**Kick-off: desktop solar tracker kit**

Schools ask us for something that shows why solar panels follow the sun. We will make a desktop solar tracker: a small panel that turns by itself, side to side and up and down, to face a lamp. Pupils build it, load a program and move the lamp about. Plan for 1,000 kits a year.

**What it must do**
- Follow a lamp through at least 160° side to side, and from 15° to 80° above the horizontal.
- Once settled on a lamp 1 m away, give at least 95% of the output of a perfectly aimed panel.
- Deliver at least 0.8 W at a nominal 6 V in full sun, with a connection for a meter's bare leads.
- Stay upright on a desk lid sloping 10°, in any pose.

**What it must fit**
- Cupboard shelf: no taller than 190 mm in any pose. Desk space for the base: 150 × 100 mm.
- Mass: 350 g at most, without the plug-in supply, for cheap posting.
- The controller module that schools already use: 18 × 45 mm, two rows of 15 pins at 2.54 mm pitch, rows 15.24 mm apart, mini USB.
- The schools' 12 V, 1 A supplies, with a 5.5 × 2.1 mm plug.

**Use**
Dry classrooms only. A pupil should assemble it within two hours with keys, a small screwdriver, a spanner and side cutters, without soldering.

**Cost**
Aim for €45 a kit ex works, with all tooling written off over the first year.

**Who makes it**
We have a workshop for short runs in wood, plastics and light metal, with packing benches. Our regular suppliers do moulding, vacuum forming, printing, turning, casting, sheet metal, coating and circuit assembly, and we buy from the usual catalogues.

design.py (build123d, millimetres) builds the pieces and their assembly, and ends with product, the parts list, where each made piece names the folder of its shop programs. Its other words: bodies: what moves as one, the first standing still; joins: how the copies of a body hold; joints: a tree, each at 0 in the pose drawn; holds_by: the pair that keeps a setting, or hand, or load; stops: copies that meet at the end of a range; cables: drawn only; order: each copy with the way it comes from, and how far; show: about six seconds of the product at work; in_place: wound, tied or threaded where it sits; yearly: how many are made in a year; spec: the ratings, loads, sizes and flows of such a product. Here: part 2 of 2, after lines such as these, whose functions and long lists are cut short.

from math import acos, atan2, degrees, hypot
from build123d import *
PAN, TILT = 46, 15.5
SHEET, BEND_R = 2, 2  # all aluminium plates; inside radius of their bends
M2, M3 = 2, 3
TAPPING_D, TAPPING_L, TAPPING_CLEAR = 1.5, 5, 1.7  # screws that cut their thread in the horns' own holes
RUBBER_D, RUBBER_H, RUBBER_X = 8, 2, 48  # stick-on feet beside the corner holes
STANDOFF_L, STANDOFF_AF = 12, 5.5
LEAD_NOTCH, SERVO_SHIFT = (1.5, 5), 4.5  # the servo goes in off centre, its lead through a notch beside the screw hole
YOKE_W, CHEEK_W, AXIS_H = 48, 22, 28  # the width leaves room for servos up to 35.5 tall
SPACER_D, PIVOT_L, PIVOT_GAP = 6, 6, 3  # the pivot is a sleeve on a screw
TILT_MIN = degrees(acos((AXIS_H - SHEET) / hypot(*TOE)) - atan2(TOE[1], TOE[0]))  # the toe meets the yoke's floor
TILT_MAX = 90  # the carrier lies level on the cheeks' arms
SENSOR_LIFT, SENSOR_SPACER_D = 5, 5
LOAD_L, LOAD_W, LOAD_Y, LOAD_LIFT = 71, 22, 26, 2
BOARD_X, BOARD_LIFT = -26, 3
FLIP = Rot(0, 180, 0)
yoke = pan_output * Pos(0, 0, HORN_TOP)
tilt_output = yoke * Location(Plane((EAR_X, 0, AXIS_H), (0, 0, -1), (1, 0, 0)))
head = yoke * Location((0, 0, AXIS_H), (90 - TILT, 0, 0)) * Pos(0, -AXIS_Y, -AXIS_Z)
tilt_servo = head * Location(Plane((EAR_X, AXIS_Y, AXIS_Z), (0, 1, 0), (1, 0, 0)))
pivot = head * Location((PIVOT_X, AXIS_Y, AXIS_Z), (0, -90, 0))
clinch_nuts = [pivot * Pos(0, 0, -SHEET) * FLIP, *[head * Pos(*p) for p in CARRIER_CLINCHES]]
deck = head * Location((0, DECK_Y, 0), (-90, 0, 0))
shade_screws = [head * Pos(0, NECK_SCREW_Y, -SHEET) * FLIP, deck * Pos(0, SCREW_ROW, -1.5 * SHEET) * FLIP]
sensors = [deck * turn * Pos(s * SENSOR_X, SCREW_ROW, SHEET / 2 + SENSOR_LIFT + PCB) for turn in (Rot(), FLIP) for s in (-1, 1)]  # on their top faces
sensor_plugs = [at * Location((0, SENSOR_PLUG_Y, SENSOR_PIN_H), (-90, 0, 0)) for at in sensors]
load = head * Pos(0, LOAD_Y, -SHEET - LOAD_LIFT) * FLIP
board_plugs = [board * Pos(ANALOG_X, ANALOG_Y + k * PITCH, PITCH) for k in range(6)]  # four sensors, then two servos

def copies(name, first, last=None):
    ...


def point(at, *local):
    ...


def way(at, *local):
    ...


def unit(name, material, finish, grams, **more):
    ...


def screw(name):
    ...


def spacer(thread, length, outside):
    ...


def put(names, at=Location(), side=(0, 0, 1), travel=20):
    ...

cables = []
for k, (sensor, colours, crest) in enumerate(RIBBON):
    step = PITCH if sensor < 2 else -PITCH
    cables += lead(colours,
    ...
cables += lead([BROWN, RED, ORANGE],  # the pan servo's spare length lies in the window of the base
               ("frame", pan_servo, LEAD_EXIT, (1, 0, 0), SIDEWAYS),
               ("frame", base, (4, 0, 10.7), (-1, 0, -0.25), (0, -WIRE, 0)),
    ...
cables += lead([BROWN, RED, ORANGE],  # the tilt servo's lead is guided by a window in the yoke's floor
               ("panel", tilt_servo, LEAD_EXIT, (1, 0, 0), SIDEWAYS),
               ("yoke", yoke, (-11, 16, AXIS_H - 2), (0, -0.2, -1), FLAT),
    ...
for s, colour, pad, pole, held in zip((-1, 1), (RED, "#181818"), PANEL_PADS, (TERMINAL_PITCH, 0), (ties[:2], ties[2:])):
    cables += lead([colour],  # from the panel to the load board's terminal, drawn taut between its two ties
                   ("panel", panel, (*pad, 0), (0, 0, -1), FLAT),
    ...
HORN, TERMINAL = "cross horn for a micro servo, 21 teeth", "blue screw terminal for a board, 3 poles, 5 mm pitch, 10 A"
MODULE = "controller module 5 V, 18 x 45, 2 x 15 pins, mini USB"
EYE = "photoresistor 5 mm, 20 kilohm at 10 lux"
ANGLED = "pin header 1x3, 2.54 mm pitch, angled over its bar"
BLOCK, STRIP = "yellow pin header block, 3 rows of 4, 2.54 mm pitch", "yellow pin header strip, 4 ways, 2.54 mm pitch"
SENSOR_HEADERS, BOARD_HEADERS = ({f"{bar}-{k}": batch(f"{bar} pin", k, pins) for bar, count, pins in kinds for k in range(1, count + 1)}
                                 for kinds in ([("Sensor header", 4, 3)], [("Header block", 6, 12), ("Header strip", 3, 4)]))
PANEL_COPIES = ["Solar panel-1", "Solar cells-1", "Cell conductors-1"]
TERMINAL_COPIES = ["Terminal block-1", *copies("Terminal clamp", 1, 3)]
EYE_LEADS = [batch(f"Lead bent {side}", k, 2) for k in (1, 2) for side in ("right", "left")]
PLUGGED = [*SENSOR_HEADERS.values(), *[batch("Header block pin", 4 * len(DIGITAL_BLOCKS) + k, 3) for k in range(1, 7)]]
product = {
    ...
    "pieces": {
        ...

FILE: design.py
        "Cable tie": unit("cable tie 2.5 x 100, nylon, 80 N", "pa66", "black plastic", 0.3, flexible=True),
        "Controller board": unit(MODULE, "fibreglass and epoxy", "#14568c plastic", 2.5),
        "Controller bodies": unit(MODULE, "pbt", "black plastic", 1),
        "Controller metal": unit(MODULE, "brass", "tinned", 2),

        "USB socket": unit(MODULE, "brass", "gold", 0.8),
        "Photoresistor": unit(EYE, "ceramic", "#ece6e0 plastic", 0.15),
        "Lead bent right": unit(EYE, "tinned copper", "tinned", 0.03),
        "Lead bent left": unit(EYE, "tinned copper", "tinned", 0.03),
        "Sensor header": unit(ANGLED, "pbt", "black plastic", 0.06),
        "Sensor header pin": unit(ANGLED, "brass", "tinned", 0.05),
        "Header block": unit(BLOCK, "pbt", "#e2d83c plastic", 0.25),
        "Header block pin": unit(BLOCK, "brass", "tinned", 0.04),
        "Header strip": unit(STRIP, "pbt", "#e2d83c plastic", 0.08),
        "Header strip pin": unit(STRIP, "brass", "tinned", 0.04),
        "Socket strip": unit("pin header, female 1x15, 2.54 mm pitch, 8.5 mm high", "pbt", "black plastic", 0.65),
        "Terminal block": unit(TERMINAL, "pa66", "#1f5fd8 plastic", 0.8),
        "Terminal clamp": unit(TERMINAL, "brass", "tinned", 0.6),
        "Capacitor": unit("electrolytic capacitor 47 uF 35 V, 6.3 x 5.4, surface mount", "aluminium", "aluminium", 0.3),
        "Plug": unit("three-way socket plug of a lead, 2.54 mm pitch", "pa6", "black plastic", 0.4),
        "Standoff": unit("hexagon standoff M3 x 12, female-female, 5.5 across flats, brass", "brass", "brass", 2.1,
                         threads=[{"male": False, "d": M3, "pitch": 0.5, "from": [0, 0, z], "to": [0, 0, STANDOFF_L / 2]} for z in (0, STANDOFF_L)]),
        "Board spacer": spacer(M3, BOARD_LIFT, SPACER_D),
        "Load spacer": spacer(M3, LOAD_LIFT, SPACER_D),
        "Pivot sleeve": spacer(M3, PIVOT_L, SPACER_D),
        "Upper spacer": spacer(2.5, SENSOR_LIFT, SENSOR_SPACER_D),
        "Lower spacer": spacer(2.5, SENSOR_LIFT - SHEET, SENSOR_SPACER_D),
        "Standoff screw": screw("ISO4762 M3x6"),
        "Foot screw": screw("ISO4762 M3x8"),
        "Pivot screw": screw("ISO4762 M3x10"),
        "Load screw": screw("ISO4762 M3x8"),
        "Shade screw": screw("ISO4762 M3x12"),
        "Board screw": screw("ISO4762 M3x12"),
        "Carrier screw": screw("ISO4762 M3x6"),
        "Yoke screw": screw(f"TAPPING {TAPPING_D}x{TAPPING_L}"),
        "Ear screw": screw("ISO7045 M2x5"),
        "Horn screw": screw("ISO7045 M2x4"),
        "Sensor screw": screw("ISO7045 M2x18"),
        "Rubber foot": {"bought": f"FOOT {RUBBER_D}x{RUBBER_H}"},
        "Clinch nut": {"bought": "CLINCH M3"},
        "Shade nut": {"bought": "ISO4032 M3"},
        "Load nut": {"bought": "ISO4032 M3"},
        "Sensor nut": {"bought": "ISO4032 M2"},
    },
    "bodies": {
        "frame": ["Base-1"],
        "yoke": ["Yoke-1", "Pan horn-1", "Tilt horn-1", *copies("Servo output", 1, 2), *copies("Horn screw", 1, 2), *copies("Yoke screw", 1, 8)],
        "panel": ["Carrier-1", "Tilt bracket-1", "Servo case-2", *copies("Ear screw", 3, 4), "Pivot sleeve-1", "Pivot screw-1", *PANEL_COPIES,
                  "Flat shade-1", "Upright shade-1", "Load board-1", *TERMINAL_COPIES, *sum(EYE_LEADS, []), *copies("Sensor header pin", 1, 12), *copies("Clinch nut", 1, 5),
                  *[c for name in ("Carrier screw", "Foam tape", "Shade screw", "Shade nut", "Load nut") for c in copies(name, 1, 2)],
                  *[c for name in ("Sensor board", "Photoresistor", "Sensor header", "Upper spacer", "Lower spacer", "Sensor screw",
                                   "Sensor nut", "Load spacer", "Load screw", "Plug", "Cable tie") for c in copies(name, 1, 4)]],
    },
    "joins": [
        ["Pivot screw-1", "Clinch nut-1", "glue"],  # threadlocker on the screws that the drives work to and fro
        *[[f"Horn screw-{k}", f"Servo output-{k}", "glue"] for k in (1, 2)],
        *[[f"Carrier screw-{k}", f"Clinch nut-{k + 1}", "glue"] for k in (1, 2)],
        *[[f"Clinch nut-{k}", "Carrier-1" if k > 1 else "Tilt bracket-1", "press"] for k in range(1, 6)],  # the sheet flows into their grooves
        *[[foot, "Base-1", "glue"] for foot in copies("Rubber foot", 1, 4)],
        *[[clamp, "Load board-1", "solder"] for clamp in copies("Terminal clamp", 1, 3)],
        ["Solar cells-1", "Solar panel-1", "glue"],  # potted under clear epoxy
        *[[part, "Controller board-1", "solder"] for part in ("USB socket-1", "Controller bodies-1", "Controller metal-1")],
        *[[pin, bar, "press"] for bar, pins in (SENSOR_HEADERS | BOARD_HEADERS).items() for pin in pins],
        *[[tape, other, "glue"] for tape in copies("Foam tape", 1, 2) for other in ("Carrier-1", "Solar panel-1")],
        *[[tie, "Carrier-1", "tie"] for tie in copies("Cable tie", 1, 4)],
        *[[part, f"Sensor board-{k}", "solder"] for k in range(1, 5) for part in EYE_LEADS[k - 1] + SENSOR_HEADERS[f"Sensor header-{k}"]],
        *[[part, "Expansion board-1", "solder"] for part in sum(BOARD_HEADERS.values(), ["Capacitor-1", *copies("Socket strip", 1, 2)])],
        *[["Controller metal-1", strip, "press"] for strip in copies("Socket strip", 1, 2)],  # this and the plugs hold by spring contacts
        *[[f"Plug-{k}", pin, "press"] for k, pins in enumerate(PLUGGED, 1) for pin in pins],
    ],
    "joints": [  # the servos hold while they are fed; without current only the drag of their gears does, and the head may sink on to a stop
        {"name": "pan", "type": "hinge", "on": "frame", "moves": "yoke", "at": point(yoke, 0, 0, 0), "axis": [0, 0, 1], "range": [-90 - PAN, 90 - PAN],
         "holds_by": ["Servo case-1", "Servo output-1"]},
        {"name": "tilt", "type": "hinge", "on": "yoke", "moves": "panel", "at": point(yoke, 0, 0, AXIS_H), "axis": way(yoke, -1, 0, 0),
         "range": [TILT_MIN - TILT, TILT_MAX - TILT], "holds_by": ["Servo case-2", "Servo output-2"]},
    ],
    # A program, still to be loaded over USB, steps each servo toward the brighter sensors and keeps off these stops; pan ends inside its servo
    "stops": [{"joint": "tilt", "at": TILT_MIN - TILT, "between": ["Tilt bracket-1", "Yoke-1"]},
              {"joint": "tilt", "at": TILT_MAX - TILT, "between": ["Carrier-1", "Yoke-1"]}],
    "cables": cables,
    "order": [
        {"group": "base", "steps": [{"put": ["Base-1"]}, put(copies("Rubber foot", 1, 4), FLIP)]}, {"put": ["@base"]},
        {"group": "stand", "steps": [{"put": ["Lower plate-1"]}, put(copies("Standoff", 1, 4)), put(copies("Standoff screw", 1, 4), FLIP)]},
        put(["@stand"]), put(copies("Foot screw", 1, 4)),
        put(["Upper plate-1"]), put(copies("Standoff screw", 5, 8)),
        {"put": ["Servo case-1", "Servo output-1"], "path": [[0, 0, 8], [0, SERVO_SHIFT, 0], [0, 0, 22]]}, put(copies("Ear screw", 1, 2)),
        {"group": "controls", "steps": [
            {"put": ["Expansion board-1"]}, *[put([bar, *pins]) for bar, pins in BOARD_HEADERS.items()], put(["Capacitor-1", *copies("Socket strip", 1, 2)])]},
        put(copies("Board spacer", 1, 4)), put(["@controls"], travel=30), put(copies("Board screw", 1, 4)),
        put(["Controller board-1", "Controller bodies-1", "Controller metal-1", "USB socket-1"]),
        # Each servo is driven to its middle before its horn goes on; the four arms and 21 teeth set a horn in steps of 4.3 degrees
        {"group": "yoke", "steps": [{"put": ["Yoke-1"]}, put(["Pan horn-1"], FLIP), put(copies("Yoke screw", 1, 4))]},
        put(["@yoke"]), put(["Horn screw-1"], travel=45),
        {"group": "tilt drive", "steps": [
            {"put": ["Tilt bracket-1"]}, put(["Clinch nut-1"], clinch_nuts[0]), put(["Servo case-2", "Servo output-2"], tilt_servo, (0, -1, 0)),
            *[put(names, tilt_servo) for names in (copies("Ear screw", 3, 4), ["Tilt horn-1"], ["Horn screw-2"])]]},
        {"put": ["@tilt drive"], "path": [way(yoke, -SHEET, 0, 0), [0, 0, 45]]},
        put(["Pivot sleeve-1"], pivot), put(["Pivot screw-1"], pivot), put(copies("Yoke screw", 5, 8), tilt_output),
        {"group": "load", "steps": [{"put": ["Load board-1"]}, put(TERMINAL_COPIES, load)]},
        *[{"group": f"sensor {k}", "steps": [
            {"put": [f"Sensor board-{k}"]}, put([bar, *SENSOR_HEADERS[bar]], at), put([f"Photoresistor-{k}", *EYE_LEADS[k - 1]], at)]}
          for k, (at, bar) in enumerate(zip(sensors, SENSOR_HEADERS), 1)],
        {"group": "head", "steps": [
            {"put": ["Carrier-1"]}, put(copies("Clinch nut", 2, 5), head), put(["Flat shade-1"], deck), put(["Upright shade-1"], head, travel=45),
            put(copies("Shade nut", 1, 2), head, (1, 0, 0), 30), put(["Shade screw-2"], shade_screws[1]), put(["Shade screw-1"], shade_screws[0]),
            put(copies("Upper spacer", 1, 4), deck), put(["@sensor 1"], deck), put(["@sensor 2"], deck), put(copies("Sensor screw", 1, 4), deck, travel=25),
            put(copies("Lower spacer", 1, 4), deck * FLIP, travel=10),  # the head is turned over for these and the lower boards
            *[{"put": [f"@sensor {k}"], "path": [way(deck, 0, 0, -4.6), way(deck, 5.5 * s, 5, 0), way(deck, 0, 40, 0)]} for k, s in ((3, 1), (4, -1))],
            put(copies("Sensor nut", 1, 4), deck * FLIP, travel=6),
            put(copies("Load spacer", 1, 4), load), put(["@load"], load), put(copies("Load screw", 1, 4), load), put(copies("Load nut", 1, 2), head)]},
        put(["@head"], head, travel=40), put(copies("Carrier screw", 1, 2), head * FLIP),
        {"put": copies("Cable tie", 1, 4), "in_place": "threaded"},  # left as open loops until the panel is on and its wires lie in them
        put(copies("Foam tape", 1, 2), head), put(PANEL_COPIES, head, travel=35),
        *[put([f"Plug-{k}"], at, travel=12) for k, at in enumerate(sensor_plugs + board_plugs, 1)],
    ],
    "show": [{"light": True, "seconds": 0.5}, {"move": {"pan": -75, "tilt": 15}, "seconds": 1.6}, {"move": {"pan": -30, "tilt": 50}, "seconds": 1.4},
             {"move": {"pan": 25, "tilt": 20}, "seconds": 1.4}, {"move": {"pan": 0, "tilt": 0}, "seconds": 1.1}],
    "spec": {"volts": 12, "watts": 10, "ip": 0, "grams": 290,
             "work": [{"drive": "pan", "by": "motor", "out": "pan", "travel": 180, "newtons": 20, "rated": 180},
                      {"drive": "tilt", "by": "motor", "out": "tilt", "travel": 75, "newtons": 60, "rated": 180}],
             "loads": [{"joint": "pan", "newton_metres": 0.18}, {"joint": "tilt", "newton_metres": 0.18}]},
}
